We make garden machines and sell them through specialist dealers, who also install and repair them. The dealers want a robotic lawn mower for larger private gardens, one that stands out in the showroom, and we expect to sell 3,000 a year.

1. It mows lawns of up to 2,500 m² inside a buried boundary wire and leaves the clippings as mulch. It cuts at least 250 mm wide.
2. The owner sets the cutting height by hand, without tools, from 30 to 60 mm at least, in steps of no more than 6 mm.
3. It runs 3.5 hours on a charge and is full again within 3 hours.
4. It climbs slopes of 30%.
5. It uses our existing dock. This has two sprung contacts, 188 mm apart and 305 mm above the ground, for upright round posts 18.5 mm across. It supplies up to 29.4 V and 3 A.
6. It must be fit for IEC 60335-2-107. The blade stands still within 2 s of the stop button being pressed or the machine being lifted, and fingers and feet are kept from it at every cutting height.
7. It notices a touch from any side before the push reaches 40 N, and takes 200 N on its nose without damage.
8. It lives outdoors all season, in rain, sun and wet grass. It has a display for the owner and reports its position by radio.
9. It is at most 650 mm long, 650 mm wide with its wheels pointing any way, and 350 mm high. One person lifts it, so it weighs at most 17 kg.
10. It looks like a vintage car, in our red, with yellow wheels.
11. A dealer reaches battery and electronics with ordinary hand tools.
12. Factory cost is at most 700 euros, with tooling spread over five years.

## Design

**What the lawn asks of wheels and battery**

At 0.5 m/s with a 290 mm cut, a run of 3.5 hours sweeps 0.5 × 0.29 × 12,600 = 1,830 m². With charging, four runs at best fit into a day: 7,300 m², or 2.9 times the largest lawn. That leaves room for overlap and turns, which a 250 mm blade would narrow.

I allow 15.3 kg, or 150 N. A 30% slope pulls with 43 N, and rolling in grass adds about 14 N. On wheels of 135 mm radius that is 57 × 0.135 / 2 = 3.8 N m each. A 30 W motor at 3,600 rpm gives 0.08 N m; through 100:1, at about 75% efficiency, this becomes 6 N m at 36 rpm, which is 0.5 m/s.

A pack of 25.9 V and 7.5 Ah holds 194 Wh, so 3.5 hours allow an average of 55 W.

**Fitting the cut between the wheels**

Two driven wheels steer by their difference in speed, and two casters carry the nose. A steered axle would need linkage, a steering motor and a differential, and couldn't turn on the spot at the wire. A single caster on the centreline would have to swing ahead of the blade guard. Its roller would then reach 621 mm from the tail, leaving 29 mm for the body's movement, wall and bumper, and the mower would stand on three points. Two casters, 418 mm apart, swing beside the guard instead.

Inside, the heavy parts stand in a row: battery behind the axle, the two gearmotors in line across it, the boards, then the cutter. Gearbox and motor are 124 mm long together, which leaves 48 mm between the motors' ends for their leads.

**A body that feels a push**

A front bumper with switches would miss a touch from the side. So the whole shell floats on four rubber buffers of 4.3 N/mm in shear, 17 N/mm together. Two three-axis Hall sensors read magnets under the stop button, and are set to trip at 1.5 mm, or 26 N. At 200 N the shell has moved 11.6 mm; at 12 mm the switch carrier meets a fence on the inner cover.

Behind the shell, 13.4 kg at 0.51 m/s carry 1.7 J. The rubber takes ½ × 17.2 × 12² = 1.2 J. The braked wheels and the fence must take the rest.

Two domed caps and two charging posts hold the shell to its buffers. The posts stand where the dock's contacts need them, so they do both jobs.

**Setting the height without winding up the cable**

The blade sits directly on a 100 W motor, and motor and blade rise together. A single-start thread of 10 mm pitch would need 4.5 turns for the range and would wind up the motor's leads. Five starts with a lead of 50 mm cover 25 to 70 mm in 324°. Two leaf springs drop into ten notches, one every 5 mm.

So steep a thread could run down by itself. The unit's 23 N on a lead of 50 mm make 0.18 N m, and the motor's peak adds 0.55. The blade's brake may add more, still to be worked out. The springs should hold about 2.8 N m, an estimate still to be tested.

The motor's cup is die-cast aluminium, because it must lead the motor's heat out of the sealed tub. It turns in a drum of glass-filled nylon, and an O-ring wipes its turned barrel.

**One ring as guard and handle**

A fixed guard would either leave the blade exposed at the lowest cut or drag through the grass at the highest. The height ring is therefore screwed to the cup and moves with the blade. Its comb hangs 5 mm below the blade's underside at every setting, with gaps of about 11 mm. The owner turns it by its rim, outside the blade's circle.

The blade is a four-toothed star, laser-cut from 2 mm of 420 stainless, hardened and ground on both edges of each tooth, so that it cuts in either direction. Small pivoting knives would draw less power, but would need changing more often.

**Wheel drives and casters**

The gearbox shouldn't carry the wheel. A 12 mm stainless axle runs in two 6001 bearings with centres 14 mm apart, in a die-cast housing. A sideways push of 50 N at the ground gives 50 × 135 / 14 = 480 N on a bearing. The wheel's 50 N share of the weight, 30 mm out from the inner bearing, adds 50 × 30 / 14 = 107 N. The static rating is above 2 kN. The gearbox shaft has 0.3 mm of play in the axle's socket and drives only through its key, so the two sets of bearings don't fight.

Each caster's stem turns in two plastic bushes and drops 10 mm when the mower is lifted. A magnet in the stem then leaves a Hall switch, so the caster is also the lift sensor.

**Tools for 15,000 machines**

Five years make 15,000 mowers, enough to pay for injection moulds. A thermoformed shell needs a cheaper tool, but its buffer seats, screw bosses and bumper tongues would have to be bonded in. The moulded shell carries them all. It leaves its core 15° forward of vertical, to clear the bulge of the nose. Shell, bumper, grilles and wheel discs are ASA, for the sun. The tub, inner cover and rims are glass-filled polypropylene.

The cost aim also settles the outrigger: its mating faces are alike above and below its middle, so one mould serves both sides. Forks, strap and blade are laser-cut, without press tools. Motors, battery, buffers, bearings and shaft seals are bought.

**Wiring, assembly and the dealer's bench**

The wheel drives are built as units, pushed into the tub from the sides and sealed by flat gaskets. Seal plate, drum and cup follow, then casters, boards and battery. The inner cover brings the buffers, radio and console, and closes on a foam seal with twelve screws. Wheels, shell and blade come last.

Lift sensor leads enter through glands. The stop and charging leads end in sealed plugs. A dealer undoes two caps and two posts, lifts the shell, pulls the stop lead's plug and takes out twelve screws. The charging leads stay on the buffers and rise with the inner cover. Loops let the inner cover rise 150 mm with its leads connected.

The stop button's contact feeds four relays. When they release, they part the motors from their drivers and short the windings, without software.

**Check against the brief**

1. Lawn: 290 mm cut, met. Coverage of 2,500 m², keeping inside the wire and mulching are to be tested.
2. Height: met, 25 to 70 mm in steps of 5.
3. Run: 3.5 hours if the average, wheel brakes included, stays at 55 W, to be tested in tall grass. That empties a new, full pack, so ageing calls for a lower average or a larger pack. Charge: 7.5 Ah at 3 A takes 2.5 hours; the taper at the end adds to that, to be tested. The charging diode takes part of the 29.4 V, so the pack stays short of full; a circuit without that drop must replace it.
4. Slope: torque met, 3.8 of 6 N m. Grip on wet grass is to be tested.
5. Dock: met. The posts are 18.5 mm across, 188 mm apart, and stand from 293 to 317 mm.
6. Safety: missed. I estimate 2 s for the blade to stop once the relays have released, so with their time and the lift sensor's it takes longer. The braking resistors have to be worked out anew, within what the relays and the motor's windings can carry, and the stop must be timed. Lifting the tail alone doesn't let the casters drop, so the processor board needs a tilt sensor to notice that, which isn't in the model yet. A 30% slope already tilts the mower by 17°, so the sensor must also go by how fast the tilt changes. Its limits and the blade's guard are to be tested. At the highest cut the comb ends 65 mm above the ground and a hand fits under it, so the guard also needs bars below the blade.
7. Touch: 26 N from the front, to be tested at the corners. Missed from behind, where the tyres and the inner cover's flange stand further back than the shell, so the controller must let the mower reverse only over ground it has just crossed. A caster swung outward also stands past the shell's side, and one swung forward past the bumper's outer corner. The shell needs a rear bumper, wider front fenders and fuller bumper corners that stand the float's 12 mm beyond these parts, with the console still in reach. The 200 N use 11.6 of the float's 12 mm, so slightly softer rubber brings in the fence; its strength and the bumper's are to be tested, above all off centre.
8. Weather: to be tested. Display and radio are fitted.
9. Size: met, about 590 mm long, 572 mm wide with both casters swung out, 317 mm high. The changes under 7 make that at least 602 by 596 mm, to be checked once they are drawn. Mass: 15.3 of 17 kg as drawn; not shown with the changes and the wheel brakes, which are still to be weighed.
10. Looks: met, with fenders, grille and ribbed yellow discs, except that the shell's red must still be matched to the maker's sample.
11. Service: met, with a 4 mm hexagon key, a 19 mm spanner and a cross-head screwdriver.
12. Cost: not costed. Parts, labour and tooling must be added up against the 700 euros before release. Shared outriggers, laser-cut metal and bought drives serve it.

Two weak spots remain, and both stay open. There is no friction brake, so a stopped mower may creep down a slope. Each wheel motor needs a spring-closed brake that holds at least 43 × 0.135 / 2 / 100 = 0.03 N m; whether both fit beside the leads in the 48 mm between the motors, and what they take of the 55 W, is still to be checked. There is no slip clutch either, so a stone's blow goes through the blade's key into the motor shaft. Unless a sum shows that both withstand it, the blade boss needs a clutch.

**Stopping, guard, touch and charging hold up the mower**

The model that follows has no quicker blade brake, no tilt sensor, no bars under the blade, no charging circuit without the diode's drop, none of the changes to shell and bumper under 7, and no wheel brakes. All of them hold up its release, and together they may add 17 − 15.3 = 1.7 kg at most.

design.py (build123d, millimetres) builds the pieces and their assembly, and ends with product, the parts list, where each made piece names the folder of its shop programs. Its other words: bodies: what moves as one, the first standing still; joins: how the copies of a body hold; joints: a tree, each at 0 in the pose drawn; after: joints that move first; holds_by: the pair that keeps a setting, or hand, or load; stops: copies that meet at the end of a range; couples: gears, screws, belts and cables; followers: pushed along until they touch; rolls: how it runs on the floor; springs: their two ends; cables: drawn only; order: each copy with the way it comes from, and how far; show: about six seconds of the product at work; along: threaded on before the wire is fixed; bends: pressed aside as the other moves; limbs: a latch, tab or flap that bends as part of its piece; yearly: how many are made in a year; spec: the ratings, loads, sizes and flows of such a product; turn: leaves its place by turning; drives: what moves each axis; tools: tool points with their payload; unit: two parts of one bought reducer or screw. Part 1 of 4:

FILE: design.py
"""Robotic lawn mower: a floating shell over a sealed tub, two driven wheels, two casters and a star blade."""

import math
from bisect import bisect
from functools import cache
from itertools import accumulate

from build123d import *

# x forward, y to the left, z up; the origin lies on the ground under the rear axle.

WALL = 3
DRAFT = 1
COVE, THIN_COVE, TUB_COVE, BUMPER_COVE = 1.5, 1.2, 1.8, 2  # inside corners of mouldings, half their wall

# Shell. A row is one arch of a loft: crown x, z; foot x, z; from y, to y; fullness.
HOOD = [(-150, 273, -150, 100, -222, 222, 6.5), (-85, 286, -85, 100, -220, 220, 6.3), (0, 293, 0, 100, -219, 219, 5.6), (100, 296, 90, 100, -222, 222, 5.2),
        (200, 295, 170, 100, -226, 226, 4.6), (290, 287, 225, 95, -219, 219, 4.0), (372, 267, 255, 88, -212, 212, 3.3), (421, 223, 270, 80, -208, 208, 2.8),
        (428, 161, 276, 70, -206, 206, 2.55), (416, 106, 278, 58, -205, 205, 2.45), (402, 45, 278, 45, -205, 205, 2.4)]
REAR_FENDER = [(-154, 261, -78, 198, 140, 320, 2.2), (-72, 299, -39, 227, 140, 322, 2.2), (6, 311, 3, 235, 138, 322, 2.2), (89, 309, 45, 224, 136, 322, 2.2),
               (160, 260, 79, 197, 136, 326, 2.2), (206, 182, 97, 157, 136, 330, 2.2), (207, 60, 94, 101, 136, 330, 2.2)]
FRONT_FENDER = [(140, 168, 150, 80, 140, 268, 2.5), (210, 210, 225, 80, 141, 272, 2.5), (280, 222, 272, 80, 145, 274, 2.6), (346, 217, 300, 80, 147, 277, 2.8),
                (394, 192, 316, 80, 147, 272, 2.8), (411, 144, 322, 78, 144, 259, 2.6), (411, 72, 324, 72, 140, 252, 2.6)]
SPINE = [(163, 298, 163, 282, -11, 11, 2.3), (205, 301, 204, 280, -12, 12, 2.3), (260, 297, 258, 274, -14, 14, 2.3), (345, 281, 340, 260, -15, 15, 2.3)]
NOSE_RIB = [(365, 274, 355, 250, -14, 14, 3), (402, 261, 383, 238, -14, 14, 3), (430, 229, 404, 214, -14, 14, 3), (441, 185, 412, 182, -14, 14, 3),
            (434, 140, 408, 145, -14, 14, 3), (424, 100, 398, 106, -14, 14, 3), (414, 60, 388, 66, -14, 14, 3)]
TAIL_RIB = [(-150, 276, -150, 267, -9, 9, 2), (-85, 289, -85, 280, -9, 9, 2), (0, 296, 0, 287, -9, 9, 2), (70, 300, 70, 291, -9, 9, 2)]
RIB_TIP_R, RIB_TIP_D = 45, 12  # the tail rib ends in the bezel, so far behind the button, and clocks it
# Blends of the skin: a radius, and a point near the middle of each edge on the left
BLENDS = [(4, [(56, 163, 283), (336, 182, 205), (194, 232, 191)]),  # between hood and fenders
          (3, [(349, 244, 198), (101, 239, 295)]),  # over the flanks
          (10, [(-111, 87, 280)]),  # across the tail
          (1.5, [(247, 10, 290), (425, 12, 161), (-32, 7, 290)])]  # at the feet of the ribs
WELL_BLEND, WINDOW_BLEND = 4, 1.2
FLANK_COVE_AT = (101, 236, 292)  # inside a rear fender, where its arch meets its flank
SKIN_LEAN = 0.07  # the arches lean in from their feet
SHELL_TILT = 15  # the shell leaves its core up and forward, over the bulge of the nose
SHELL_CONE = SHELL_TILT + 2  # walls of wells and holes
SIDE_Y, SIDE_Z, SIDE_LEAN = 250, 85, 3
TAIL_CENTRE, TAIL_RIM_Z = 1100, 259
TAIL_NOTCH = (85, 267)  # y and z of the rim over the console
TAIL = [(1244, 240), (1230, 272), (1190, 293), (1100, 340)]  # radius about TAIL_CENTRE, height
TAIL_CORNER, FENDER_TIP = (-117, 173), (-50, 240)
ARCH_CENTRE, ARCH_R, ARCH_Y = (-2, 138), 159, 228
SKIRT = [(154, 104), (168, 93), (201, 90), (232, 99), (257, 118), (274, 143), (294, 168), (321, 186), (350, 192), (373, 184), (389, 165), (397, 140)]
BUMPER_STEPS = [(0, 75), (64, 75), (73, 91), (114, 91), (134, 140), (260, 140)]  # y, z of the shell's front rim
BUMPER_SCREWS = [(389, 188), (389, 210)]
BUMPER_TONGUES = [(406.1, 40, 75, 3.6, 30), (401.7, 94, 91, 13.8, 22), (406.5, 199, 140, -2, 12)]  # x, y, z on the rim, turn, width
TONGUE_T, TONGUE_L, TONGUE_PLAY = 2.4, 6, 0.1
MOUNT_REAR_X, MOUNT_FRONT_X, MOUNT_Y = 17, 207, 94
WELL_Z, WELL_R, WELL_HOLE = 281, 23.5, 12.4
FLOAT, YAW = 12, 1.5  # the shell gives so far every way, and turns so far
STOP_X, STOP_Z, BEZEL_R, BEZEL_HOLE_R, STOP_PAD_R = 112, 297, 46, 38, 57
COLLAR_R, COLLAR_ANGLE = 55, 52
BADGE_AT, BADGE_SLOPE, BADGE_T = (328, 0, 298), 21, 1.5
BADGE = [(0, 0), (10, -26), (58, -36), (70, 0), (58, 36), (10, 26)]
WINDOW_Y, WINDOW_ROLL = 17, -1.3  # the roll keeps a window level on the curved nose
WINDOWS = [(419, 213, 22, 94), (427, 179, 21, 87), (426, 147, 20, 80), (420, 118, 18, 73), (414, 89, 16, 65)]  # x and z of the middle line, height, outer end y
MESH_PITCH, MESH_HOLE = 5, 2.4
GRILLE = [(14, 77), (64, 75.5), (72, 91), (100, 198), (100, 214), (94, 220), (14, 223)]  # the glue flange, seen along the slide
STRIP_PEGS = [230, 163, 104]
STRIP = [(393, 268, 386, 252, -4, 4, 2.2), (419, 256, 400, 238, -8, 8, 2.2), (442, 226, 417, 214, -10, 10, 2.2), (450, 185, 424, 183, -10, 10, 2.2),
         (440, 140, 420, 145, -9, 9, 2.2), (431, 110, 416, 114, -7, 7, 2.2), (424, 91, 414, 94, -4, 4, 2.2)]
BUMPER_NOSE = [(430, 17), (425, 65), (416, 116), (405, 151)]
BUMPER_WING = [(405, 151), (419, 168), (426, 194), (420, 220), (408, 234), (393, 240)]
BUMPER_TAB_X = 435
BUMPER_WALL = 4
BUMPER_BACK = [(393, 240), (388, 224), (382.5, 219), (382.5, 178), (377, 166), (377, 105), (386, 72), (386, 0)]
BUMPER_FOOT = [(0, 66), (122, 66), (150, 96), (158, 112), (260, 112)]

# Rear wheels; z runs outward from the tyre's inner face.
WHEEL_R, WHEEL_Y, TYRE_W = 135, 185, 44
TREAD_R, LUGS, LUG_Z = 130, 24, 41
TYRE_STRETCH, TYRE_LEAD_IN = 2.5, (3, 5)  # the tyre is moulded so much under the rim's radius, and a cone leads it on
RIM_R, RIM_W, RIM_WEB_Z, RIM_WEB_T = 118, 34, 27, 3.5
DISC_R, DISC_WALL, DISC_EDGE_Z, DISC_RIBS, DISC_SCREWS, DISC_SCREW_R = 110, 2.4, 38, 16, 8, 96
DISC_DISH = [(106, 43), (21, 46.5)]
DISC_SEAT_Z, DISC_POST_Z = 39, 36
DISC_CAP_R, DISC_CAP_T = 20.5, 2
DISC_EYE_R, DISC_EYE_Z, HOOK_T, HOOK_W, HOOK_CATCH = 17, 39.5, 1.2, 9, 0.35  # the cap snaps under the eye's collar
HUB_D, HUB_FLANGE_D, HUB_FLANGE_T, HUB_L, HUB_SCREW_R = 24, 56, 6, 20, 21

# Casters
GRIP = 0.1  # the interference of a bush or bearing in plastic
SWIVEL_X, SWIVEL_Y, TRAIL = 348, 209, 29
ROLLER_R, ROLLER_FACE_R, ROLLER_HALF, ROLLER_SCREW_R = 48, 44, 25, 34
FORK_T, FORK_W, FORK_GAP, FORK_BEND, FORK_TOP, FORK_EYE_R = 4, 36, 54, 12, 102, 16
STEM_D, STEM_DROP, STEM_TOP, STEM_SPIGOT_D = 12, 10, 163.5, 10
BUSH_D, BUSH_FLANGE, BUSH_WASHER_T = 14, 1, 2.5
OUTRIGGER_Z, OUTRIGGER_H, OUTRIGGER_W, HEAD_D = 126, 40, 24, 38
TRUSS_NODES = [-16, -34, -50, -68, -84]
NODE_GAP, END_GAP = 4, 5  # struts land so far from each other and from the end walls, so that no node is thick
HEAD_RIBS, HEAD_BOSS_D = [TRUSS_NODES[0], 0, 14, 26], 19.6
ROOT_X, ROOT_SCREWS = 240, [(x, z) for x in (-14, 14) for z in (-10, 10)]
CAP_SCREW_X, CAP_H = -27, 22.5
SEAT_Y, DRIVE_Y = 147, 148  # the faces on the tub that carry the outriggers and the drives

# Stop button and shell mounts
BUTTON_R, BUTTON_TOP, BUTTON_TRAVEL = 23, 305, 4
BEZEL_FOOT, BEZEL_SCREW_R, CARRIER_FLOOR, BUMP_Y, BUMP_LUG = 286, 33, 265.5, 20, 11
MAGNET_D, MAGNET_T, BUMP_GAP = 5, 3, 2
CARRIER_R, CARRIER_SQUEEZE, FENCE_TOP, FENCE_GAP = 28.5, 0.3, 270, 14
SWITCH_FREE, SWITCH_STROKE, SWITCH_GAP, SWITCH_HOLES = 14.6, 3.9, 0.4, [(-4.75, 2.9), (4.75, 2.9)]  # the stop switch, from its foot
STOP_SPRING_D, STOP_SPRING_WIRE, STOP_SPRING_FREE, BUTTON_ROOF = 37, 1.6, 48, 301
DOME_R, DOME_TOP, KNOB_D, KNOB_FLATS, KNOB_Z, KNOB_TOP, KNOB_BASE_Z = 18, 291, 18.5, 19, 293, 317, 287
MOUNT_D, MOUNT_H, MOUNT_PLATE, MOUNT_STUD, MOUNT_TAP, MOUNT_TOP = 25, 40, 3, 18, 8, 276.5  # a rubber buffer of type B, M6
MOUNT_FOOT, MOUNT_BAY_R, CHEEK = MOUNT_TOP - MOUNT_H, 22, (16, 2.4)  # a cheek lies against a flat of its plate: length, thickness
STUD_L, STUD_DEPTH, TERMINAL_T = 30, 7, 0.8
M6_TAP, KNOB_TAP, DOME_KEY = (12, 15), (14.5, 17.5), (4, 4, 6)  # depths of thread and drill; key, depths of socket and drill

# Chassis
TUB_REAR, TUB_FRONT, TUB_Y, TUB_REAR_R, TUB_FRONT_R = -122, 366, 135, 30, 80
FLOOR_Z, RIM_Z, TUB_WALL, TUB_DRAFT, FLANGE = 100, 176, 3.5, 1.5, 16
COVER_Z, COVER_TOP, COVER_DRAFT, COVER_CHAMFER = 179, 254, 5, [(366, 205), (305, 254)]
SEAL_W, SEAL_H, GROOVE = 3.8, 4.2, (-1.2, 3.4)  # closed-cell foam, squeezed to 3
SOCKET_HOLE = 10.2  # for what is panel-mounted on M10 x 0.75
SMALL_RING, SMALL_RING_SEAT = (6, 1.5), (10, 1.2)  # an O-ring round a mount's stud, and its counterbore
COVER_SCREWS = [(x, s * (TUB_Y + 11)) for x in (-62, 75, 180, 284) for s in (1, -1)] + [(x, s * y) for x, y in ((TUB_REAR - 11, 95), (TUB_FRONT + 11, 45)) for s in (1, -1)]
LIFT_LEAD_Z, GLAND_D, STOP_LEAD_X, CHARGE_LEAD_X, VENT_X, RADIO_X, RADIO_EARS = 160, 16, 50, -8, -70, 268, 31
BATTERY_X, BATTERY_SIZE, STRAP_W, STRAP_T, STRAP_Y, STRAP_Z = -65, (70, 136, 62), 24, 1, 82, 120
PAD_T, PAD_FREE = 2.2, 3  # squeezed, and as cut
BOARD_X, BOARD_W, BOARD_T, BOARD_Z, STACK_H = 65, 64, 1.6, 118, 30
POWER_L, PROCESSOR_L, RECEIVER_X, RECEIVER_SIZE = 250, 120, 332, (36, 150)
POWER_HOLES = [(x, y) for x in (-27, 27) for y in (-120, 0, 120)]
STACK_HOLES = [(x, y) for x in (-27, 27) for y in (-55, 55)]
RECEIVER_HOLES = [(x, y) for x in (-13, 13) for y in (-42, 42)]
POWER_SOCKETS = {"battery": (10, 118), "charge": (24, 68), "main switch": (26, 98), "left motor": (-17, 119), "right motor": (-17, -119), "blade motor": (13, -119), "stop": (-2.5, -119), "link": (-25, 27)}
PROCESSOR_SOCKETS = {"left halls": (-25, 40), "link": (-25, 10), "screen": (-25, -18), "right halls": (-25, -40), "blade halls": (25, -38), "receiver": (25, -16), "radio": (25, 10),
                     "left bump": (25, 38), "right bump": (25, 26), "left lift": (6, 53), "right lift": (6, -53), "battery heat": (-8, 53), "rain": (-5, 44)}
RECEIVER_SOCKET = (-11, 0)

# Console under the tail
CONSOLE_FOOT, CONSOLE_SLOPE, CONSOLE_SIZE, CONSOLE_CORNER, CONSOLE_WALL = (TUB_REAR, 184), 70, (64, 160, 12), 6, 2.5
GASKET_T, GASKET_FREE = 2, 3  # closed-cell foam: squeezed, and as cut
CONSOLE_SCREWS = [(x, y) for x in (10, 54) for y in (-71, 71)]
SCREEN_AT, SCREEN_SIZE, SCREEN_WINDOW, SWITCH_AT, RAIN_AT = (32, 20), (52, 86, 6), (42, 76), (42, -49), (16, -49)
SCREEN_CORNER, SCREEN_WINDOW_CORNER = 1, 2
TAPE_T = 0.8  # double-sided acrylic foam tape, which holds and seals the screen
LID_HINGE, LID_L, LID_W, LID_T = (5, 16), 55, 96, 2.5
KEEPER_X, KEEPER_W, KEEPER_H, LID_HOOK_W, LID_HOOK_T, LID_BARB, LID_BARB_Z = 65.5, 12, 8, 10, 1.5, 1.2, -0.8  # the lid's catch
LID_HOOK_X = KEEPER_X + 0.2

# Wheel drives; z runs outward from the gearbox's face
PLAY = 0.03  # comes off a shaft that slips into a reamed hole
SOCKET_PLAY = 0.3  # the gearbox's shaft floats in the axle, and only its key drives
GEAR_RATIO, GEARBOX_D, GEARBOX_L, WHEEL_MOTOR_L = 100, 52, 62, 62
GEARBOX_SPIGOT, GEARBOX_SCREW_R, GEARBOX_SHAFT = 32, 23, (10, 20)
DRIVE_GASKET_D, DRIVE_GASKET_T, DRIVE_GASKET_FREE = 60, 1.5, 2  # squeezed, and as cut
HOUSING_SIDE, HOUSING_T, HOUSING_L, HOUSING_SCREW = 64, 5, 57, 25
AXLE_D, BEARING_D, BEARING_W, BEARING_Z, SPACER_L = 12, 28, 8, 25, 6  # 6001 bearings
SLEEVE_D, SLEEVE_L, SOCKET_D, SOCKET_Z, SOCKET_END, AXLE_TAP = 17, 11, 18, 3, 22, (12, 15)
KEY, KEY_DEPTH, KEYWAY, GEARBOX_KEY, GEARBOX_KEY_Z = (16, 4), 2.5, 7.8, (16, 3), 11
GEARBOX_KEY_DEPTH, SOCKET_KEYWAY, RELIEF_D, RELIEF_Z = 1.8, 6.5, 4, 19.5  # for a DIN 6885 key 3 x 3; the keyway runs out into a relief hole
SLEEVE_Z = BEARING_Z + 2 * BEARING_W + SPACER_L
HUB_Z = SLEEVE_Z + SLEEVE_L
AXLE_END, KEY_Z = HUB_Z + HUB_L - 0.5, HUB_Z + 9.5

# Cutting unit; z runs up from the blade's underside
BLADE_X, CUT_HEIGHT, CUT_LOW, CUT_HIGH = 170, 45, 25, 70
BLADE_R, BLADE_T, BLADE_BEVEL, BLADE_LAND, BLADE_SCREW_R = 145, 2, 25, 0.2, 21
TOOTH = [(36, 36), (72, 25), (BLADE_R - 0.2, 7)]  # half a tooth, from the crotch to the tip
BOSS_TOP, BOSS_SEAT, BOSS_SPIGOT_D, BLADE_SHAFT_D, BLADE_JOURNAL_D = 19, 16.5, 18, 10, 12
BLADE_KEY, BLADE_KEY_Z, BLADE_KEY_DEPTH, BLADE_KEYWAY, SHAFT_END, SHAFT_TAP = (12, 3), 8.5, 1.8, 6.4, 0.5, 12
CUP_R, CUP_Z, CUP_FLOOR, CUP_TOP, MOTOR_SCREW_R = 42, 23, 26.5, 159, 22
BLADE_MOTOR_D, BLADE_MOTOR_L = 57, 76
LEAD, STARTS, THREAD_H, NOTCHES, NOTCH_DEPTH, NOTCH_ANGLE = 50, 5, 2.5, 10, 2, 53
SEAL_PLATE_Z, SEAL_PLATE_T, DRUM_SEAT_Z, DRUM_TOP, DRUM_SCREW_R, NUT_Z, NUT_ANGLE = 107, 2, 118, 170, 58, 161, 48
THREAD_Z = SEAL_PLATE_Z + SEAL_PLATE_T - CUT_LOW
CUP_CORD, CUP_RING_ROOM = 3, 2.4  # the O-ring is squeezed by 20 % and fills 83 % of its groove
RING_R, RING_TOP, RING_WALL, RING_BORE_R, RING_SCREW_R, RING_TAP = 157, FLOOR_Z - CUT_HIGH, 2.5, 29, 34.2, (9, 11.5)
COMB_R, COMB_ROOT, COMB_TIP, COMB_TEETH, COMB_T = BLADE_R + 4, 8, -5, 72, 2.4  # gaps of 11 let grass in, and no finger
LEAF_T, LEAF_W, LEAF_BEND, LEAF_X, LEAF_SCREWS = 0.8, 14, 3.2, 47.5, [(40.5, -36), (40.5, 36)]


def tan(degrees):
    return math.tan(math.radians(degrees))


def polar(radius, degrees):
    return radius * math.cos(math.radians(degrees)), radius * math.sin(math.radians(degrees))


def circle_of(radius, count, start=0):
    return [polar(radius, start + k * 360 / count) for k in range(count)]


def outline(points, plane=Plane.XY):
    """A flat face inside straight lines."""
    return plane * Face(Wire.make_polygon([Vector(*p) for p in points]))


def half_section(profile):
    """A flat face inside straight lines; a point's third number rounds its corner."""
    face = outline([point[:2] for point in profile])
    for r, z, radius in (point for point in profile if point[2:]):
        face = face.fillet_2d(radius, [face.vertices().sort_by_distance((r, z, 0))[0]])
    return face


def turned(profile, at=(0, 0, 0)):
    """A half section of (radius, z) points, revolved about z."""
    return Pos(*at) * Solid.revolve(Plane.XZ * half_section(profile), 360, Axis.Z)


def cone(d, z0, z1, draft=0, at=(0, 0)):
    """A round pin or boss, d across at z0, that narrows toward z1."""
    return turned([(0, z0), (d / 2, z0), (d / 2 - abs(z1 - z0) * tan(draft), z1), (0, z1)], (*at, 0))


def block(x0, x1, y0, y1, z0, z1):
    return Solid.make_box(abs(x1 - x0), abs(y1 - y0), abs(z1 - z0), Plane((min(x0, x1), min(y0, y1), min(z0, z1))))


def prism(points, plane, start, end):
    """An outline on a plane, drawn out along that plane's normal."""
    return Solid.extrude(outline(points, plane.offset(start)), plane.z_dir * (end - start))


def inset(points, by):
    """The corners of an anticlockwise outline whose sides have moved inward."""
    corners = []
    for before, here, after in zip(points[-1:] + points[:-1], points, points[1:] + points[:1]):
        u, v = (Vector(*here) - Vector(*before)).normalized(), (Vector(*after) - Vector(*here)).normalized()
        step = Vector(-u.Y - v.Y, u.X + v.X) * (by / (1 + u.dot(v)))
        corners.append((here[0] + step.X, here[1] + step.Y))
    return corners


def tapered(points, z0, z1, draft=DRAFT):
    """An anticlockwise outline at z0, whose walls lean in toward z1."""
    top = inset(points, abs(z1 - z0) * tan(draft))
    rings = [[(*p, z0) for p in points], [(*p, z1) for p in top]]
    sides = [outline([rings[0][k - 1], rings[0][k], rings[1][k], rings[1][k - 1]]) for k in range(len(points))]
    return Solid(Shell([*sides, *map(outline, rings)])).fix()


def rib(a, b, thick, z0, z1, draft=0.6):
    """A wall from a to b, of that thickness at its root z0."""
    across = (Vector(*b) - Vector(*a)).normalized().rotate(Axis.Z, 90) * (thick / 2)
    return tapered([((p + across * s).X, (p + across * s).Y) for p, s in ((Vector(*a), -1), (Vector(*b), -1), (Vector(*b), 1), (Vector(*a), 1))], z0, z1, draft)


def both_sides(shape):
    return [shape, shape.mirror(Plane.XZ)]


def edges_near(shape, points):
    """For each point and its mirror image, the edge whose middle is nearest."""
    edges = shape.edges()
    return [min(edges, key=lambda edge: (edge @ 0.5 - Vector(x, s * y, z)).length) for x, y, z in points for s in (1, -1)]


def edges_at(shape, z):
    """The edges that lie level at that height."""
    return [edge for edge in shape.edges() if all(abs((edge @ t).Z - z) < 0.01 for t in (0, 0.3, 1))]


def creases(shape, but_at):
    """The sharp edges of a solid, but for those that lie level at one height."""
    faces_of, level = {}, edges_at(shape, but_at)
    for face in shape.faces():
        for edge in face.edges():
            faces_of.setdefault(edge, []).append(face)
    return [edge for edge, faces in faces_of.items() if edge not in level and faces[0].normal_at(edge @ 0.5).get_angle(faces[-1].normal_at(edge @ 0.5)) > 45]


def pocket_core(solid, radius, mouth):
    """What is cut out for a pocket that opens at the height mouth, with round corners."""
    return solid.fillet(radius, creases(solid, mouth))


def blend(rows, t):
    """The row at t (0 to 1) on the smooth curve that the rows steer."""
    beyond = lambda end, next_one: [2 * a - b for a, b in zip(end, next_one)]
    rows = [beyond(rows[0], rows[1]), *rows, beyond(rows[-1], rows[-2])]
    k = max(0, min(int(t * (len(rows) - 3)), len(rows) - 4))
    s = t * (len(rows) - 3) - k
    weights = ((1 - s) ** 3, 3 * s**3 - 6 * s**2 + 4, -3 * s**3 + 3 * s**2 + 3 * s + 1, s**3)
    return [sum(w * v for w, v in zip(weights, column)) / 6 for column in zip(*rows[k:k + 4])]


def arch_point(row, angle):
    crown_x, crown_z, foot_x, foot_z, y0, y1, full = row
    c, s = math.cos(angle), math.sin(angle)
    size = (abs(c) ** full + abs(s) ** full) ** (-1 / full)
    half = (y1 - y0) / 2 - SKIN_LEAN * math.hypot(crown_x - foot_x, crown_z - foot_z) * s * size
    return foot_x + (crown_x - foot_x) * s * size, (y0 + y1) / 2 + half * c * size, foot_z + (crown_z - foot_z) * s * size


def arch(rows, t, depth, spans):
    """The closed section at t, lying depth under the skin."""
    row, ahead = blend(rows, t), blend(rows, t + 0.001)
    fine = [arch_point(row, k * math.pi / 240) for k in range(241)]
    run = [0, *accumulate(math.dist(a, b) for a, b in zip(fine, fine[1:]))]
    flat = Vector(row[1] - row[3], 0, row[2] - row[0]).normalized()
    points = []
    for k in range(spans + 1):
        i = min(bisect(run, run[-1] * k / spans) - 1, 239)
        angle = (i + (run[-1] * k / spans - run[i]) / (run[i + 1] - run[i])) * math.pi / 240
        here = Vector(arch_point(row, angle))
        normal = (Vector(arch_point(row, angle + 0.001)) - Vector(arch_point(row, angle - 0.001))).cross(Vector(arch_point(ahead, angle)) - here).normalized()
        within = normal - flat * normal.dot(flat)
        points.append(here - within * (depth / within.length**2))
    return Wire([Edge.make_spline(points, parameters=list(range(spans + 1))), Edge.make_line(points[-1], points[0])])


def body(rows, depth=0, spans=16, start=0, end=1):
    """A smooth solid through the rows' arches; with depth, the room inside a wall of that thickness."""
    count = round(3 * (len(rows) - 1) * (end - start))
    return Solid.make_loft([arch(rows, start + (end - start) * k / count, depth, spans) for k in range(count + 1)])


# ---------------------------------------------------------------- Shell

MOUNTS = [(x, s * MOUNT_Y) for x in (MOUNT_REAR_X, MOUNT_FRONT_X) for s in (1, -1)]
BADGE_PLACE = Pos(*BADGE_AT) * Rot(0, BADGE_SLOPE, 0)
BUMPER_SEATS = [Pos(x, s * y, BUMPER_STEPS[-1][1]) * Rot(0, SHELL_TILT, 0) for x, y in BUMPER_SCREWS for s in (1, -1)]


def hood(depth=0, start=0):
    return body(HOOD, depth, 32, start)


def collar(radius):
    """The raised bow in front of the stop button."""
    with BuildPart() as bow:
        with BuildSketch(Plane.XZ.rotated((0, 0, -COLLAR_ANGLE))):
            with Locations((COLLAR_R, 0)):
                Circle(radius)
        revolve(axis=Axis.Z, revolution_arc=2 * COLLAR_ANGLE)
        with Locations(*[polar(COLLAR_R, s * COLLAR_ANGLE) for s in (1, -1)]):
            Sphere(radius + 0.3, rotation=(90, 0, 0))
    return Pos(STOP_X, 0, STOP_Z - 3.5) * bow.part


def rib_tip(play=0):
    r = RIB_TIP_D / 2 + play
    return turned([(0, STOP_Z - WALL - 1), (r + 0.2, STOP_Z - WALL - 1), (r, STOP_Z + 0.3), (r - 1.2, STOP_Z + 2), (r - 3.5, STOP_Z + 3), (0, STOP_Z + 3.3)], (STOP_X - RIB_TIP_R, 0, 0))


@cache
def shell_form(depth):
    """Hood, fenders and their trim as one solid: the skin at depth 0, the room inside at WALL."""
    flare = tan(SHELL_CONE)
    with BuildPart() as form:
        add(hood(depth))
        for fender in (REAR_FENDER, FRONT_FENDER):
            add(both_sides(body(fender, depth)))
        flank = [(SIDE_Y - depth - (z - SIDE_Z) * tan(SIDE_LEAN), z) for z in (0, 400)]
        add(both_sides(prism([*flank, (400, 400), (400, 0)], Plane.YZ, -300, 600)), mode=Mode.SUBTRACT)
        add(body(SPINE, depth, 8, 0.02 * bool(depth)))
        add(body(NOSE_RIB, depth, 10))
        add(body(TAIL_RIB, depth, 6))
        tail = inset([(1100, 200), (1265, 200), *TAIL], depth)[1:]
        behind = Solid.revolve(outline([*tail, (1400, 340), (1400, 200)], Plane.XZ), 30, Axis.Z)
        add(Pos(TAIL_CENTRE, 0) * Rot(0, 0, 165) * behind, mode=Mode.SUBTRACT)
        plinth = tapered(inset(BADGE, depth - 1.5), -depth, -30, -12)  # of the badge
        add(BADGE_PLACE * (pocket_core(plinth, COVE, -30) if depth else plinth))
        add(turned([(0, 280), (STOP_PAD_R + 12 - depth, 280), (STOP_PAD_R + 12 - depth, 288 - depth), (STOP_PAD_R - depth / 3, STOP_Z - depth), (0, STOP_Z - depth)], (STOP_X, 0, 0)))
        add(collar(8 - depth))
        wells = [(at, WELL_R, WELL_Z) for at in MOUNTS] + [((STOP_X, 0), BEZEL_R - 0.7, STOP_Z - WALL)]
        for at, r, z in wells:
            rim = r + depth * 0.75
            add(turned([(0, z - depth), (rim, z - depth, COVE + depth), (rim + 25 * flare, z - depth + 25), (0, z - depth + 25)], (*at, 0)), mode=Mode.SUBTRACT)
        if depth:
            add(cone(RIB_TIP_D - 1.5, STOP_Z - 9, STOP_Z + 0.5, SHELL_CONE, (STOP_X - RIB_TIP_R, 0)))  # cores the tail rib's tip
    return form.part


@cache
def shell_skin():
    """The outer form with its blends, and with the grille's windows sunk into it."""
    with BuildPart() as skin:
        add([shell_form(0), rib_tip()])
        for radius, points in BLENDS:
            fillet(edges_near(skin.part, points), radius)
        fillet(edges_near(skin.part, [(x - WELL_R, MOUNT_Y, STOP_Z) for x in (MOUNT_REAR_X, MOUNT_FRONT_X)]), WELL_BLEND)
        add([side for sizes in WINDOWS for side in both_sides(window(*sizes))], mode=Mode.SUBTRACT)
        nose = skin.faces().sort_by(SortBy.AREA)[-1]
        fillet([edge for mouth in nose.inner_wires() for edge in mouth.edges() if mouth.center().X > BADGE_AT[0] and abs(mouth.center().Y) > WINDOW_Y], WINDOW_BLEND)
    return skin.part


@cache
def shell_room():
    """The room inside the shell, with round corners behind the rear flanks and round the wells."""
    with BuildPart() as room:
        add(shell_form(WALL))
        fillet(edges_near(room.part, [FLANK_COVE_AT, *((x - WELL_R - 2 * WALL, MOUNT_Y, STOP_Z - 2 * WALL) for x in (MOUNT_REAR_X, MOUNT_FRONT_X))]), COVE)
        fillet(edges_near(room.part, [(STOP_X, BEZEL_R + 2.5, STOP_Z - WALL)]), COVE)
    return room.part


def bumper_bed(drop=0):
    """All that lies under the shell's stepped front rim."""
    steps = [(-y, z) for y, z in BUMPER_STEPS[:0:-1]] + BUMPER_STEPS[1:]
    return prism(inset([(-260, 0), (260, 0), *steps[::-1]], drop), Plane.YZ, 335, 520)


@cache
def shell_bed():
    """All that lies under the shell's rim: wheel arches, skirts, tail and front."""
    arch_x, arch_z = ARCH_CENTRE
    arch_top = (arch_x + polar(ARCH_R, 115)[0], arch_z + polar(ARCH_R, 115)[1])
    slant = (Vector(FENDER_TIP) - Vector(TAIL_CORNER)).normalized()
    ends = [Vector(TAIL_CORNER) - slant * 120, Vector(FENDER_TIP) + slant * 120]
    with BuildPart() as bed:
        with BuildSketch(Plane.XZ.offset(-ARCH_Y)):
            with BuildLine():
                ThreePointArc(arch_top, (arch_x + polar(ARCH_R, 45)[0], arch_z + polar(ARCH_R, 45)[1]), SKIRT[0])
                Spline(*SKIRT)
                Polyline(SKIRT[-1], (SKIRT[-1][0], 0), (-260, 0), (-260, arch_top[1]), arch_top)
            make_face()
        extrude(amount=-110)
        add(prism([(ends[0].X, ends[0].Y), (ends[1].X, ends[1].Y), (-260, ends[1].Y), (-260, ends[0].Y)], Plane.XY, 0, 420))
        mirror(about=Plane.XZ)
        add(prism([(-260, 0), (340, 0), (340, 125), (125, 125), (105, 195), (50, 240), (-20, 248), (-70, TAIL_RIM_Z), (-260, TAIL_RIM_Z)], Plane.XZ, -ARCH_Y - 2, ARCH_Y + 2))
        notch_y, notch_z = TAIL_NOTCH
        add(prism([(-notch_y - 30, notch_z - 10), (notch_y + 30, notch_z - 10), (notch_y, notch_z), (-notch_y, notch_z)], Plane.YZ, -260, -100))
        add(bumper_bed())
    return bed.part


def on_nose(x, z):
    """A place whose x is the way of the nose's slide, square to the shell's own way out of its mould."""
    return Pos(x, 0, z) * Rot(0, SHELL_TILT, 0)


def window(x, z, height, end, shrink=0):
    """One window of the left grille."""
    r = height / 2 - shrink
    with BuildSketch(Plane.YZ.offset(-35)) as face:
        with BuildLine():
            Polyline((end - height / 2, r), (WINDOW_Y + shrink, r), (WINDOW_Y + shrink, -r), (end - height / 2, -r))
            ThreePointArc((end - height / 2, -r), (end - shrink, 0), (end - height / 2, r))
        make_face()
    return on_nose(x, z) * Rot(WINDOW_ROLL, 0, 0) * Solid.extrude(face.sketch.face(), (50, 0, 0))


def strip_pegs(start, end):
    """Three pegs, or their holes, from so far behind the nose rib's crest to so far before it."""
    crest = [Vector(*arch_point(blend(NOSE_RIB, k / 200), math.pi / 2)) for k in range(201)]
    roots = [min(crest, key=lambda p: abs(p.Z - z)) for z in STRIP_PEGS]
    return [on_nose(root.X, root.Z) * Rot(0, 90, 0) * cone(5, -start, end) for root in roots]


def top_openings():
    """The stop button's hole, and those for the caps and knobs that hold the shell on its mounts."""
    flared = lambda r, z, at: cone(2 * (r + 5 * tan(SHELL_CONE)), z - 5, z, SHELL_CONE, at)
    return [flared(WELL_HOLE / 2, WELL_Z, at) for at in MOUNTS] + [flared(BEZEL_HOLE_R, STOP_Z - WALL, (STOP_X, 0))]


def mount_seats():
    """Under each well, two pads lie on a mount's upper plate, and two cheeks hold its flats while the cap or knob is turned."""
    (long, thick), flat, under, low = CHEEK, MOUNT_D / 2 + 0.2, WELL_Z - WALL, MOUNT_TOP - MOUNT_PLATE + 0.5
    section = [(7.8, under), (7.9, MOUNT_TOP), (flat, MOUNT_TOP), (flat + 0.1, low), (flat + thick - 0.1, low), (flat + thick, under)]
    short = long / 2 - (under - low) * tan(SHELL_CONE)
    seat = prism(section, Plane.YZ, -long, long) & prism([(-long / 2, under), (-short, low), (short, low), (long / 2, under)], Plane.XZ, -20, 20)
    return [Pos(*at) * side for at in MOUNTS for side in both_sides(seat)]


def bumper_tongues(length=TONGUE_L, play=0):
    """Six tongues of the shell's rim stand in slots of the bumper, and take its blows."""
    tongues = []
    for x, y, z, turn, wide in BUMPER_TONGUES:
        corners = [(u * (TONGUE_T / 2 + play), v * (wide / 2 + 3 * play)) for u, v in ((-1, -1), (1, -1), (1, 1), (-1, 1))]
        root = Pos(x, y, z) * Rot(0, 0, turn) * outline(corners)
        tip = Pos(x - length * tan(SHELL_TILT), y, z - length) * Rot(0, 0, turn) * outline(inset(corners, length * tan(0.6)))
        tongues += both_sides(Solid.make_loft([root.outer_wire(), tip.outer_wire()], ruled=True))
    return tongues


SPRUE_PLACE, SPRUE_HOLE = Pos((BADGE_PLACE * Pos(30, 0, 0)).position) * Rot(0, SHELL_TILT, 0), 10  # under the badge


@cache
def shell_bosses():
    """Four hollow bosses for the bumper's screws, each webbed to its front fender."""
    inside = both_sides(body(FRONT_FENDER, WALL / 2))
    webbed = cone(8, 2, 70, -0.6) + rib((2.5, 0), (25, 0), 2.6, 40, 6.5)
    bosses = [seat * webbed & inside[k % 2] for k, seat in enumerate(BUMPER_SEATS)]
    pilots = [seat * cone(3.4, 1, 70, 0.3) & inside[k % 2].translate((-1.5, 0, -1.5)) for k, seat in enumerate(BUMPER_SEATS)]
    return [boss - pilot for boss, pilot in zip(bosses, pilots)]


def make_shell():
    with BuildPart() as shell:
        add(shell_skin())
        add(shell_bed(), mode=Mode.SUBTRACT)
        add(shell_room(), mode=Mode.SUBTRACT)
        add(strip_pegs(12, 6) + top_openings(), mode=Mode.SUBTRACT)
        add(shell_bosses() + mount_seats() + bumper_tongues())
        add(SPRUE_PLACE * cone(SPRUE_HOLE, -8, 8), mode=Mode.SUBTRACT)  # the sprue is drilled out
    return shell.part


def bumper_plan(depth=0):
    """The bumper's front, seen from above and drawn on backward."""
    with BuildSketch() as plan:
        with BuildLine():
            TangentArc((BUMPER_TAB_X - depth, 0), (BUMPER_NOSE[0][0] - depth, BUMPER_NOSE[0][1] - depth / 4), tangent=(0, 1))
            nose = [(x - depth, y) for x, y in BUMPER_NOSE]
            Spline((nose[0][0], nose[0][1] - depth / 4), *nose[1:-1], (nose[-1][0] - depth / 2, nose[-1][1] + depth / 6))
            wing = inset([(300, 151), *BUMPER_WING, (300, 250)], depth)[2:-1]
            Spline((nose[-1][0] - depth / 2, nose[-1][1] + depth / 6), *wing)
            Polyline(wing[-1], (345, wing[-1][1] + 4), (345, 0), (BUMPER_TAB_X - depth, 0))
        make_face()
        mirror(about=Plane.XZ)
    return Solid.extrude(plan.face(), (0, 0, 200))


def bumper_underside():
    """All that lies under the bumper's skirt, or behind its ledge."""
    foot = [(-y, z) for y, z in BUMPER_FOOT[:0:-1]] + BUMPER_FOOT[1:]
    back = [(x, -y) for x, y in BUMPER_BACK[:-1]] + BUMPER_BACK[::-1]
    return [prism([(-260, -1), (260, -1), *foot[::-1]], Plane.YZ, 330, 520), prism([(330, -260), (BUMPER_BACK[0][0], -260), *back, (BUMPER_BACK[0][0], 260), (330, 260)], Plane.XY, -1, 210)]


BUMPER_GATE = on_nose(BUMPER_TAB_X, BUMPER_FOOT[0][1] + 2.5)


def bumper_form(depth, radius):
    """Front and ledge, and the round between them: the outside at depth 0, the room at BUMPER_WALL."""
    with BuildPart() as form:
        add(bumper_plan(depth) & bumper_bed(depth))
        if depth:
            fillet([e for e in form.edges().filter_by(Axis.X) if e.center().Z > 70], radius + 1)  # under the steps
        fillet([e for e in form.edges() if e.bounding_box().min.Z > 70 and e.bounding_box().min.X > 390 and e.bounding_box().size.Y > 8], radius)
    return form.part


def make_bumper():
    with BuildPart() as bumper:
        add(bumper_form(0, 2))
        add(bumper_form(BUMPER_WALL, BUMPER_COVE), mode=Mode.SUBTRACT)
        add(bumper_underside(), mode=Mode.SUBTRACT)
        add(BUMPER_GATE * block(0, 5, -20, 20, -5, 2), mode=Mode.SUBTRACT)  # a land for the gate
        add([seat * cone(11, -2, 2, 2) for seat in BUMPER_SEATS])
        add([seat * cone(9, -8, -1, 2) for seat in BUMPER_SEATS] + [seat * cone(4.5, -2, 3) for seat in BUMPER_SEATS], mode=Mode.SUBTRACT)
        add(bumper_tongues(BUMPER_WALL, TONGUE_PLAY), mode=Mode.SUBTRACT)
    return bumper.part


def make_nose_strip():
    with BuildPart() as strip:
        add(body(STRIP, 0, 8))
        add(body(NOSE_RIB, -0.1, 10), mode=Mode.SUBTRACT)
        add(strip_pegs(8, 2))
    return strip.part


NOSE_PLACE = on_nose(410, 0)
GRILLE_BACK = (WALL + 1.6, 0.6)  # depth under the skin, and where on the hood it begins
GRILLE_LAND = Pos(400, 0, 230) * Rot(3, -25, 0)  # blunts the flange's top edge


def mesh_holes():
    """The square holes of the left grille's five panes."""
    half = MESH_HOLE / 2 + 0.2
    pin, holes = Rot(0, -90, 0) * tapered([(-half, -half), (half, -half), (half, half), (-half, half)], -8, 30, 0.6), []
    for x, z, height, end in WINDOWS:
        rows = round((height - 1) / MESH_PITCH)
        for up in [(k - (rows - 1) / 2) * MESH_PITCH for k in range(rows)]:
            reach = end - height / 2 + math.sqrt(max((height / 2 - 1) ** 2 - (abs(up) + half) ** 2, 0))
            columns = int((reach - WINDOW_Y - 3 - half) / MESH_PITCH) + 1
            holes += [on_nose(x, z) * Rot(WINDOW_ROLL, 0, 0) * Pos(0, WINDOW_Y + 3 + k * MESH_PITCH, up) * pin for k in range(columns)]
    return holes


@cache
def grille_blank():
    """The left grille's panes and glue flange, solid to the back."""
    with BuildPart() as blank:
        add(NOSE_PLACE * prism(GRILLE, Plane.YZ, -95, 0) & hood(WALL + 0.1, 0.6))
        panes = hood(WALL - 1.3, 0.6)
        add([window(*sizes, 0.3) & panes for sizes in WINDOWS])
    return blank.part


def grille_front():
    """What the mould's cavity and its pins form."""
    with BuildPart() as front:
        add(grille_blank())
        add(mesh_holes(), mode=Mode.SUBTRACT)
    return front.part


def grille_back():
    """What the mould's core takes away: all behind the grille, and all over the land."""
    with BuildPart() as back:
        add(hood(*GRILLE_BACK))
        with BuildSketch(Plane(GRILLE_LAND)):
            Rectangle(120, 260)
        extrude(amount=50)
    return back.part


@cache
def make_grille_left():
    with BuildPart() as grille:
        add(grille_blank())
        add(grille_back(), mode=Mode.SUBTRACT)
        add(mesh_holes(), mode=Mode.SUBTRACT)
    return grille.part


def make_grille_right():
    with BuildPart() as grille:
        add(make_grille_left())
        mirror(about=Plane.XZ, mode=Mode.REPLACE)
    return grille.part


def make_badge():
    with BuildPart() as badge:
        with BuildSketch() as shield:
            Polygon(*BADGE, align=None)
            fillet(shield.vertices(), 2)
        extrude(amount=BADGE_T)
    return badge.part


# ---------------------------------------------------------------- Stop button and shell mounts

BEZEL_SCREWS = [polar(BEZEL_SCREW_R, angle) for angle in (0, 125, 235)]  # uneven, so that the carrier fits one way only
SWITCH_SHIFT = 2.5  # brings the microswitch's plunger under the button's stem


def make_stop_bezel():
    bore = BUTTON_R + 0.3
    with BuildPart() as bezel:
        with BuildSketch(Plane.XZ):
            Polygon((bore, BEZEL_FOOT + 1), (bore + 1, BEZEL_FOOT), (bore + 2.1, BEZEL_FOOT), (bore + 2.3, STOP_Z - WALL), (BEZEL_R - 1.9, STOP_Z - WALL), (BEZEL_R - 0.6, STOP_Z - WALL + 1), (BEZEL_R, STOP_Z), (bore + 1, STOP_Z), (bore + 0.2, STOP_Z - 1), align=None)
        revolve(axis=Axis.Z)
        add([cone(6.4, STOP_Z - 2, BEZEL_FOOT + CARRIER_SQUEEZE, DRAFT, at) for at in BEZEL_SCREWS])  # short of the carrier, so that the screws squeeze the shell
        add(cone(RIB_TIP_D + 0.5, STOP_Z - WALL, STOP_Z, 0.5, (-RIB_TIP_R, 0)), mode=Mode.SUBTRACT)
        add([cone(2.35, BEZEL_FOOT, STOP_Z - 2.2, 0.5, at) for at in BEZEL_SCREWS], mode=Mode.SUBTRACT)
    return bezel.part


def make_stop_button():
    foot, tip = BEZEL_FOOT - 2.5, CARRIER_FLOOR + SWITCH_FREE + SWITCH_GAP
    with BuildPart() as button:
        with BuildSketch(Plane.XZ) as section:
            with BuildLine():
                Polyline((BUTTON_R - 0.3, BUTTON_ROOF - 0.5), (BUTTON_R, BEZEL_FOOT), (BUTTON_R + 2.5, BEZEL_FOOT), (BUTTON_R + 2.55, foot), (BUTTON_R - 2.2, foot), (BUTTON_R - 2.5, BUTTON_ROOF), (2, BUTTON_ROOF),
                         (1.7, tip), (0, tip), (0, BUTTON_TOP), (BUTTON_R - 4, BUTTON_TOP - 1))
                RadiusArc((BUTTON_R - 4, BUTTON_TOP - 1), (BUTTON_R - 0.3, BUTTON_ROOF - 0.5), 4)
            make_face()
            fillet([section.vertices().sort_by_distance(corner)[0] for corner in ((BUTTON_R, BEZEL_FOOT), (BUTTON_R - 2.5, BUTTON_ROOF), (2, BUTTON_ROOF))], THIN_COVE)
        revolve(axis=Axis.Z)
    return button.part


SWITCH_SCREWS = [Pos(SWITCH_SHIFT + x, -5, CARRIER_FLOOR + z) * Rot(90, 0, 0) for x, z in SWITCH_HOLES]
MAGNET_Z = COVER_TOP + BUMP_GAP


def switch_holes():
    """For the switch's two screws: the driver's way through the carrier's wall, a clear hole and a pilot."""
    return [place * turned([(0, 30), (2.6, 30), (2.4, 0), (1.2, 0), (1.2, -5), (0.9, -5), (0.85, -13.5), (0, -13.5)]) for place in SWITCH_SCREWS]


def make_switch_carrier():
    """Clamps the shell against the bezel; seats spring, microswitch and the two bump magnets, whose posts land on the inner cover under a slap.
    Its cup ends the shell's float on the cover's fence."""
    rim, ledge, under = STOP_Z - 2 * WALL, BEZEL_FOOT - 2.5, CARRIER_FLOOR - 2.5
    with BuildPart() as carrier:
        with BuildSketch(Plane.XZ):
            add(half_section([(0, under), (CARRIER_R, under, THIN_COVE + 2.5), (CARRIER_R + 0.5, ledge, THIN_COVE), (42.8, ledge, THIN_COVE + 2.5), (43, rim), (40.5, rim), (40.3, BEZEL_FOOT, THIN_COVE),
                              (26.5, BEZEL_FOOT, THIN_COVE), (26, CARRIER_FLOOR, THIN_COVE), (0, CARRIER_FLOOR)]))
        revolve(axis=Axis.Z)
        with PolarLocations(0, 3, 60):
            add(rib((22, 0), (27, 0), 2, CARRIER_FLOOR, ledge - BUTTON_TRAVEL))  # ends the button's stroke
        pocket = [(SWITCH_SHIFT + u * 10, v * 3.3) for u, v in ((-1, -1), (1, -1), (1, 1), (-1, 1))]
        add(tapered([(SWITCH_SHIFT + x, y) for x, y in ((-11.7, -5), (11.7, -5), (11.7, 8), (-11.7, 8))], CARRIER_FLOOR, CARRIER_FLOOR + 7, 0.5))
        add(tapered(pocket, CARRIER_FLOOR, CARRIER_FLOOR + 8, -0.5), mode=Mode.SUBTRACT)
        add(block(SWITCH_SHIFT - 9, SWITCH_SHIFT + 9, -2, 2, under, CARRIER_FLOOR), mode=Mode.SUBTRACT)
        add(switch_holes(), mode=Mode.SUBTRACT)
        seat, step = MAGNET_D / 2 + 0.1, MAGNET_Z + MAGNET_T
        add([turned([(1.7, under), (4.4, under), (4.25, MAGNET_Z), (seat + 0.05, MAGNET_Z), (seat, step), (1.75, step)], (0, s * BUMP_Y, 0)) for s in (1, -1)])
        add([cone(3.2, ledge, BEZEL_FOOT, 0, at) for at in BEZEL_SCREWS] + [cone(3, under, CARRIER_FLOOR, 0, (-22, s * 7)) for s in (1, -1)], mode=Mode.SUBTRACT)
    return carrier.part


def make_stop_spring():
    with BuildPart() as spring:
        with BuildSketch():
            Circle(STOP_SPRING_D / 2)
            Circle(STOP_SPRING_D / 2 - STOP_SPRING_WIRE, mode=Mode.SUBTRACT)
        extrude(amount=BUTTON_ROOF - CARRIER_FLOOR)
    return spring.part


def revolved(profile):
    """A turned piece, from its half section."""
    with BuildPart() as piece:
        with BuildSketch(Plane.XZ):
            Polygon(*profile, align=None)
        revolve(axis=Axis.Z)
    return piece.part


def bore_end(d, drill, z, thread, depth, way=-1):
    """A blind tapped hole in an end face at z, from its mouth to the drill's point."""
    return [(d / 2, z), (d / 2, z + way * thread), (drill / 2, z + way * thread), (drill / 2, z + way * depth), (0, z + way * (depth + drill / 2 * tan(31)))]


DOME_TAIL = MOUNT_TOP - STUD_DEPTH
DOME_FOOT = [(2.3, DOME_TAIL), (3, DOME_TAIL + 0.7), (3, MOUNT_TOP + 2), (WELL_HOLE / 2 - 0.7, MOUNT_TOP + 2), (WELL_HOLE / 2 - 0.2, MOUNT_TOP + 2.5), (WELL_HOLE / 2 - 0.2, WELL_Z), (DOME_R, WELL_Z), (DOME_R, WELL_Z + 4)]
DOME_CROWN, DOME_ARC = (3, DOME_TOP), 30
KNOB_OUTSIDE = [(KNOB_D / 2 - 0.5, KNOB_TOP), (KNOB_D / 2, KNOB_TOP - 0.5), (KNOB_D / 2, KNOB_Z), (KNOB_FLATS / 2 + 0.1, KNOB_Z), (KNOB_FLATS / 2 + 1.8, KNOB_Z - 1)]


def make_dome_cap():
    key, socket, drilled = DOME_KEY
    with BuildPart() as cap:
        with BuildSketch(Plane.XZ):
            with BuildLine():
                Polyline(DOME_CROWN, (key / 2, DOME_TOP), (key / 2, DOME_TOP - drilled), (0, DOME_TOP - drilled - key / 2 * tan(31)), (0, DOME_FOOT[0][1]), *DOME_FOOT)
                RadiusArc(DOME_FOOT[-1], DOME_CROWN, -DOME_ARC)
            make_face()
        revolve(axis=Axis.Z)
        with BuildSketch(Plane.XY.offset(DOME_TOP)):
            RegularPolygon(key / 2, 6, major_radius=False)  # for an ISO 2936 key
        extrude(amount=-socket, mode=Mode.SUBTRACT)
    return cap.part


def make_charging_knob():
    with BuildPart() as knob:
        with BuildSketch(Plane.XY.offset(KNOB_BASE_Z)):
            RegularPolygon(KNOB_FLATS / 2, 6, major_radius=False)  # for a spanner of 19
        extrude(amount=KNOB_TOP - KNOB_BASE_Z)
        add(turned([*KNOB_OUTSIDE, (KNOB_OUTSIDE[-1][0], KNOB_BASE_Z), *bore_end(6, 5, KNOB_BASE_Z, *KNOB_TAP, 1), (0, KNOB_TOP)]), mode=Mode.INTERSECT)
    return knob.part


def make_knob_base():
    roof = KNOB_BASE_Z - 2.4  # cored from below
    return revolved([(3.3, roof), (6.3, roof), (6.4, WELL_Z), (9, WELL_Z), (9.1, roof), (DOME_R - 2.5, roof), (DOME_R - 2.4, WELL_Z), (DOME_R, WELL_Z), (DOME_R - 0.1, KNOB_BASE_Z - 1), (DOME_R - 1, KNOB_BASE_Z),
                     (3.25, KNOB_BASE_Z)])


# ---------------------------------------------------------------- Rear wheels

def make_tyre():
    lug = [(2.5, 0), (2.5, 16), (8, LUG_Z), (-8, LUG_Z), (-2.5, 16), (-2.5, 0)]
    bore = RIM_R + 0.3 - TYRE_STRETCH
    with BuildPart() as tyre:
        with BuildSketch(Plane.XZ):
            Polygon((bore, TYRE_LEAD_IN[1]), (bore + TYRE_LEAD_IN[0], 0), (TREAD_R, 0), (TREAD_R, LUG_Z), (TREAD_R - 3, TYRE_W), (DISC_R + 5, TYRE_W + 1), (DISC_R + 1.5, TYRE_W - 1), (DISC_R + 0.5, DISC_EDGE_Z + 0.3),
                    (DISC_R - 6, DISC_EDGE_Z + 0.3), (DISC_R - 6, RIM_W), (RIM_R - TYRE_STRETCH, RIM_W), align=None)
        revolve(axis=Axis.Z)
        tread = prism(lug, Plane.YZ, TREAD_R - 2, WHEEL_R + 2) & cone(2 * WHEEL_R, 0, LUG_Z)
        with PolarLocations(0, LUGS):
            add(tread)
    return tyre.part

def rim_section():
    web_top = RIM_WEB_Z + RIM_WEB_T
    return [(RIM_R + 0.3, 0), (RIM_R, RIM_W), (84, RIM_W), (36, web_top), (HUB_D / 2 + 0.1, web_top), (HUB_D / 2 + 0.1, RIM_WEB_Z), (36, RIM_WEB_Z), (84, RIM_W - WALL),
            (RIM_R - WALL, RIM_W - WALL, COVE), (RIM_R - WALL + 0.4, 0)]


def make_rim():
    spoke = rib((33, 0), (RIM_R - 1.5, 0), 2.2, RIM_W, 8) & turned([(33, 20), (RIM_R, 8), (RIM_R, RIM_W - 1), (84, RIM_W - 1), (33, RIM_WEB_Z + 1)])
    with BuildPart() as rim:
        add(turned(rim_section()))
        with PolarLocations(0, DISC_SCREWS):
            add(spoke)
        add([cone(7.6, RIM_W - 1, z, DRAFT, at) for at in DISC_POSTS for z in (DISC_POST_Z, 22)])
        add([cone(2.85, DISC_POST_Z, 24.5, 0.5, at) for at in DISC_POSTS], mode=Mode.SUBTRACT)
        with Locations(*HUB_SCREWS):
            Hole(5.5 / 2)
    return rim.part


def disc_form(depth=0):
    (edge_r, edge_z), (eye_r, eye_z) = DISC_DISH
    return turned([(0, DISC_EDGE_Z - depth), (DISC_R - depth, DISC_EDGE_Z - depth), (DISC_R - 0.3 - depth, edge_z - 1.6 - depth / 2), (edge_r + 2 - depth / 2, edge_z - 0.3 - depth), (edge_r, edge_z - depth),
                   (eye_r, eye_z - depth), (0, eye_z - depth)])


def make_wheel_disc():
    (edge_r, edge_z), (eye_r, eye_z) = DISC_DISH
    slope = math.degrees(math.atan2(eye_z - edge_z, edge_r - eye_r))
    with BuildPart() as ridge:
        with BuildSketch(Plane.XY):
            with Locations((36, 0)):
                SlotCenterToCenter(56, 7)
            split(bisect_by=Plane.XZ)
        revolve(axis=Axis.X)
    with BuildPart() as disc:
        add(disc_form())
        with PolarLocations(0, DISC_RIBS):
            add(Pos(eye_r, 0, eye_z - 1.7) * Rot(0, slope, 0) * Rot(-90, 0, 0) * ridge.part)
        add(disc_form(DISC_WALL), mode=Mode.SUBTRACT)
        add([cone(12, edge_z - 1, DISC_POST_Z, 2, at) for at in DISC_POSTS] + [cone(2 * DISC_EYE_R + 3.6, eye_z - 1, DISC_EYE_Z, DRAFT)])
        add(cone(2 * DISC_EYE_R, DISC_EYE_Z, eye_z, -DRAFT), mode=Mode.SUBTRACT)
        add([cone(7.6, DISC_SEAT_Z, 46, -3, at) for at in DISC_POSTS] + [cone(3.8, 30, 46, 0, at) for at in DISC_POSTS], mode=Mode.SUBTRACT)
    return disc.part


def make_disc_cap():
    """Covers the axle's screw. Two tabs centre it, two hooks hold it, and its notch takes a small screwdriver."""
    seat, r, catch = DISC_DISH[1][1], DISC_EYE_R - 0.1, DISC_EYE_Z - 0.1
    hook = turned([(r, seat), (r - HOOK_T - 0.2, seat), (r - HOOK_T, catch - 2), (r - 0.4, catch - 2), (DISC_EYE_R + HOOK_CATCH, catch - 0.3), (DISC_EYE_R + HOOK_CATCH, catch), (r, catch)])
    tab = turned([(r + 0.1, seat), (r - HOOK_T - 0.1, seat), (r - HOOK_T, seat - 3), (r - 0.1, seat - 3)])
    with BuildPart() as cap:
        add(turned([(0, seat), (DISC_CAP_R, seat), (DISC_CAP_R - 0.1, seat + DISC_CAP_T - 0.7), (DISC_CAP_R - 1, seat + DISC_CAP_T), (0, seat + DISC_CAP_T)]))
        for ring, start in ((hook, 0), (tab, 90)):
            with PolarLocations(0, 2, start):
                add(ring & rib((10, 0), (DISC_CAP_R, 0), HOOK_W, seat, catch - 3, DRAFT))
        add(cone(3.5, seat, seat + DISC_CAP_T, -DRAFT, polar(DISC_CAP_R - 0.8, 135)), mode=Mode.SUBTRACT)
    return cap.part


HUB_OUTSIDE = [(HUB_FLANGE_D / 2, 0), (HUB_FLANGE_D / 2, HUB_FLANGE_T - 0.5), (HUB_FLANGE_D / 2 - 0.5, HUB_FLANGE_T), (HUB_D / 2, HUB_FLANGE_T), (HUB_D / 2, HUB_L - 1), (HUB_D / 2 - 1, HUB_L)]
HUB_SCREWS, DISC_POSTS = circle_of(HUB_SCREW_R, 4, 45), circle_of(DISC_SCREW_R, DISC_SCREWS)


def make_hub():
    with BuildPart() as hub:
        with BuildSketch(Plane.XZ):
            Polygon((AXLE_D / 2, 0.5), (AXLE_D / 2 + 0.5, 0), *HUB_OUTSIDE, (AXLE_D / 2, HUB_L), align=None)
        revolve(axis=Axis.Z)
        add(block(0, KEYWAY, -KEY[1] / 2, KEY[1] / 2, 0, HUB_L), mode=Mode.SUBTRACT)  # keyway for a DIN 6885 key 4 x 4
        with Locations(*HUB_SCREWS):
            Hole(5 / 2)
    return hub.part


# ---------------------------------------------------------------- Casters

def roller_form(depth=0):
    with BuildPart() as form:
        with BuildSketch(Plane.XZ):
            with BuildLine():
                shoulder = (ROLLER_FACE_R - depth * 0.75, ROLLER_HALF - 1 - depth * 0.8)
                ThreePointArc((ROLLER_R - depth, 0), (ROLLER_R - 1.4 - depth, 12), shoulder)
                Polyline(shoulder, (shoulder[0] - 1, ROLLER_HALF - depth), (0, ROLLER_HALF - depth), (0, 0), (ROLLER_R - depth, 0))
            make_face()
        revolve(axis=Axis.Z)
    return form.part


def roller_half(outer):
    """The outer half takes the screws' heads, the inner their threads. Seat for a 608 bearing, which the bolt and spacer keep in, 0.2 off its shoulder."""
    screws, inside, seat = circle_of(ROLLER_SCREW_R, 4), ROLLER_HALF - WALL, (22 - GRIP) / 2
    with BuildPart() as half:
        add(roller_form())
        add(roller_form(WALL), mode=Mode.SUBTRACT)
        add(turned([(ROLLER_FACE_R - u, ROLLER_HALF - v) for u, v in ((1.6, 0), (1.8, 0.5), (2.4, 0.5), (2.6, 0))]), mode=Mode.SUBTRACT)  # the ring round its face
        add(cone(28, inside + 1, 15.5, DRAFT))
        with PolarLocations(0, 4, 45):
            add(rib((12, 0), (ROLLER_R, 0), 1.8, inside + 1, 16) & roller_form(1.5))
        add([cone(10.4, inside + 1, 0, 3.5, at) if outer else cone(7.8, inside + 1, 0, 0.6, at) for at in screws])
        add(turned([(0, 15), (9.5, 15), (9.5, 17.8), (seat, 17.8), (seat, ROLLER_HALF - 0.5), (11.5, ROLLER_HALF), (0, ROLLER_HALF)]), mode=Mode.SUBTRACT)
        if outer:
            add(turned([(ROLLER_R - WALL, 0), (ROLLER_R - WALL, -2), (ROLLER_R - 1.8, -2), (ROLLER_R - 1.7, 0)]))
            add([cone(7.2, inside, ROLLER_HALF + 1, -2, at) for at in screws] + [cone(3.8, inside, 0, -0.5, at) for at in screws], mode=Mode.SUBTRACT)
        else:
            add(cone(2 * (ROLLER_R - 1.3), 0, 2.2, 2) & turned([(40, -1), (50, -1), (50, 3), (40, 3)]), mode=Mode.SUBTRACT)
            add([hole for at in screws for hole in (cone(2.95, 0, 12, 0.5, at), cone(4, ROLLER_HALF, 14.5, 1, at))], mode=Mode.SUBTRACT)
    return half.part


def make_roller_outer():
    return roller_half(True)


def make_roller_inner():
    return roller_half(False)


FORK_KNEE, STEM_HOLE, BOLT_HOLE = FORK_TOP - FORK_T - FORK_BEND, STEM_SPIGOT_D + 0.3, 8.4


def fork_leg():
    """A leg's outline in x and z: down from the bend, and back round the axle."""
    knee = FORK_KNEE
    with BuildSketch() as leg:
        with BuildLine():
            eye = CenterArc((-TRAIL, ROLLER_R), FORK_EYE_R, 130, 180)
            Line(eye @ 1, (FORK_W / 2 - 6, knee - 18))
            RadiusArc((FORK_W / 2 - 6, knee - 18), (FORK_W / 2, knee - 4), -20)
            Polyline((FORK_W / 2, knee - 4), (FORK_W / 2, FORK_TOP), (-FORK_W / 2, FORK_TOP), (-FORK_W / 2, knee - 1))
            RadiusArc((-FORK_W / 2, knee - 1), eye @ 0, 42)
        make_face()
    return leg.face()
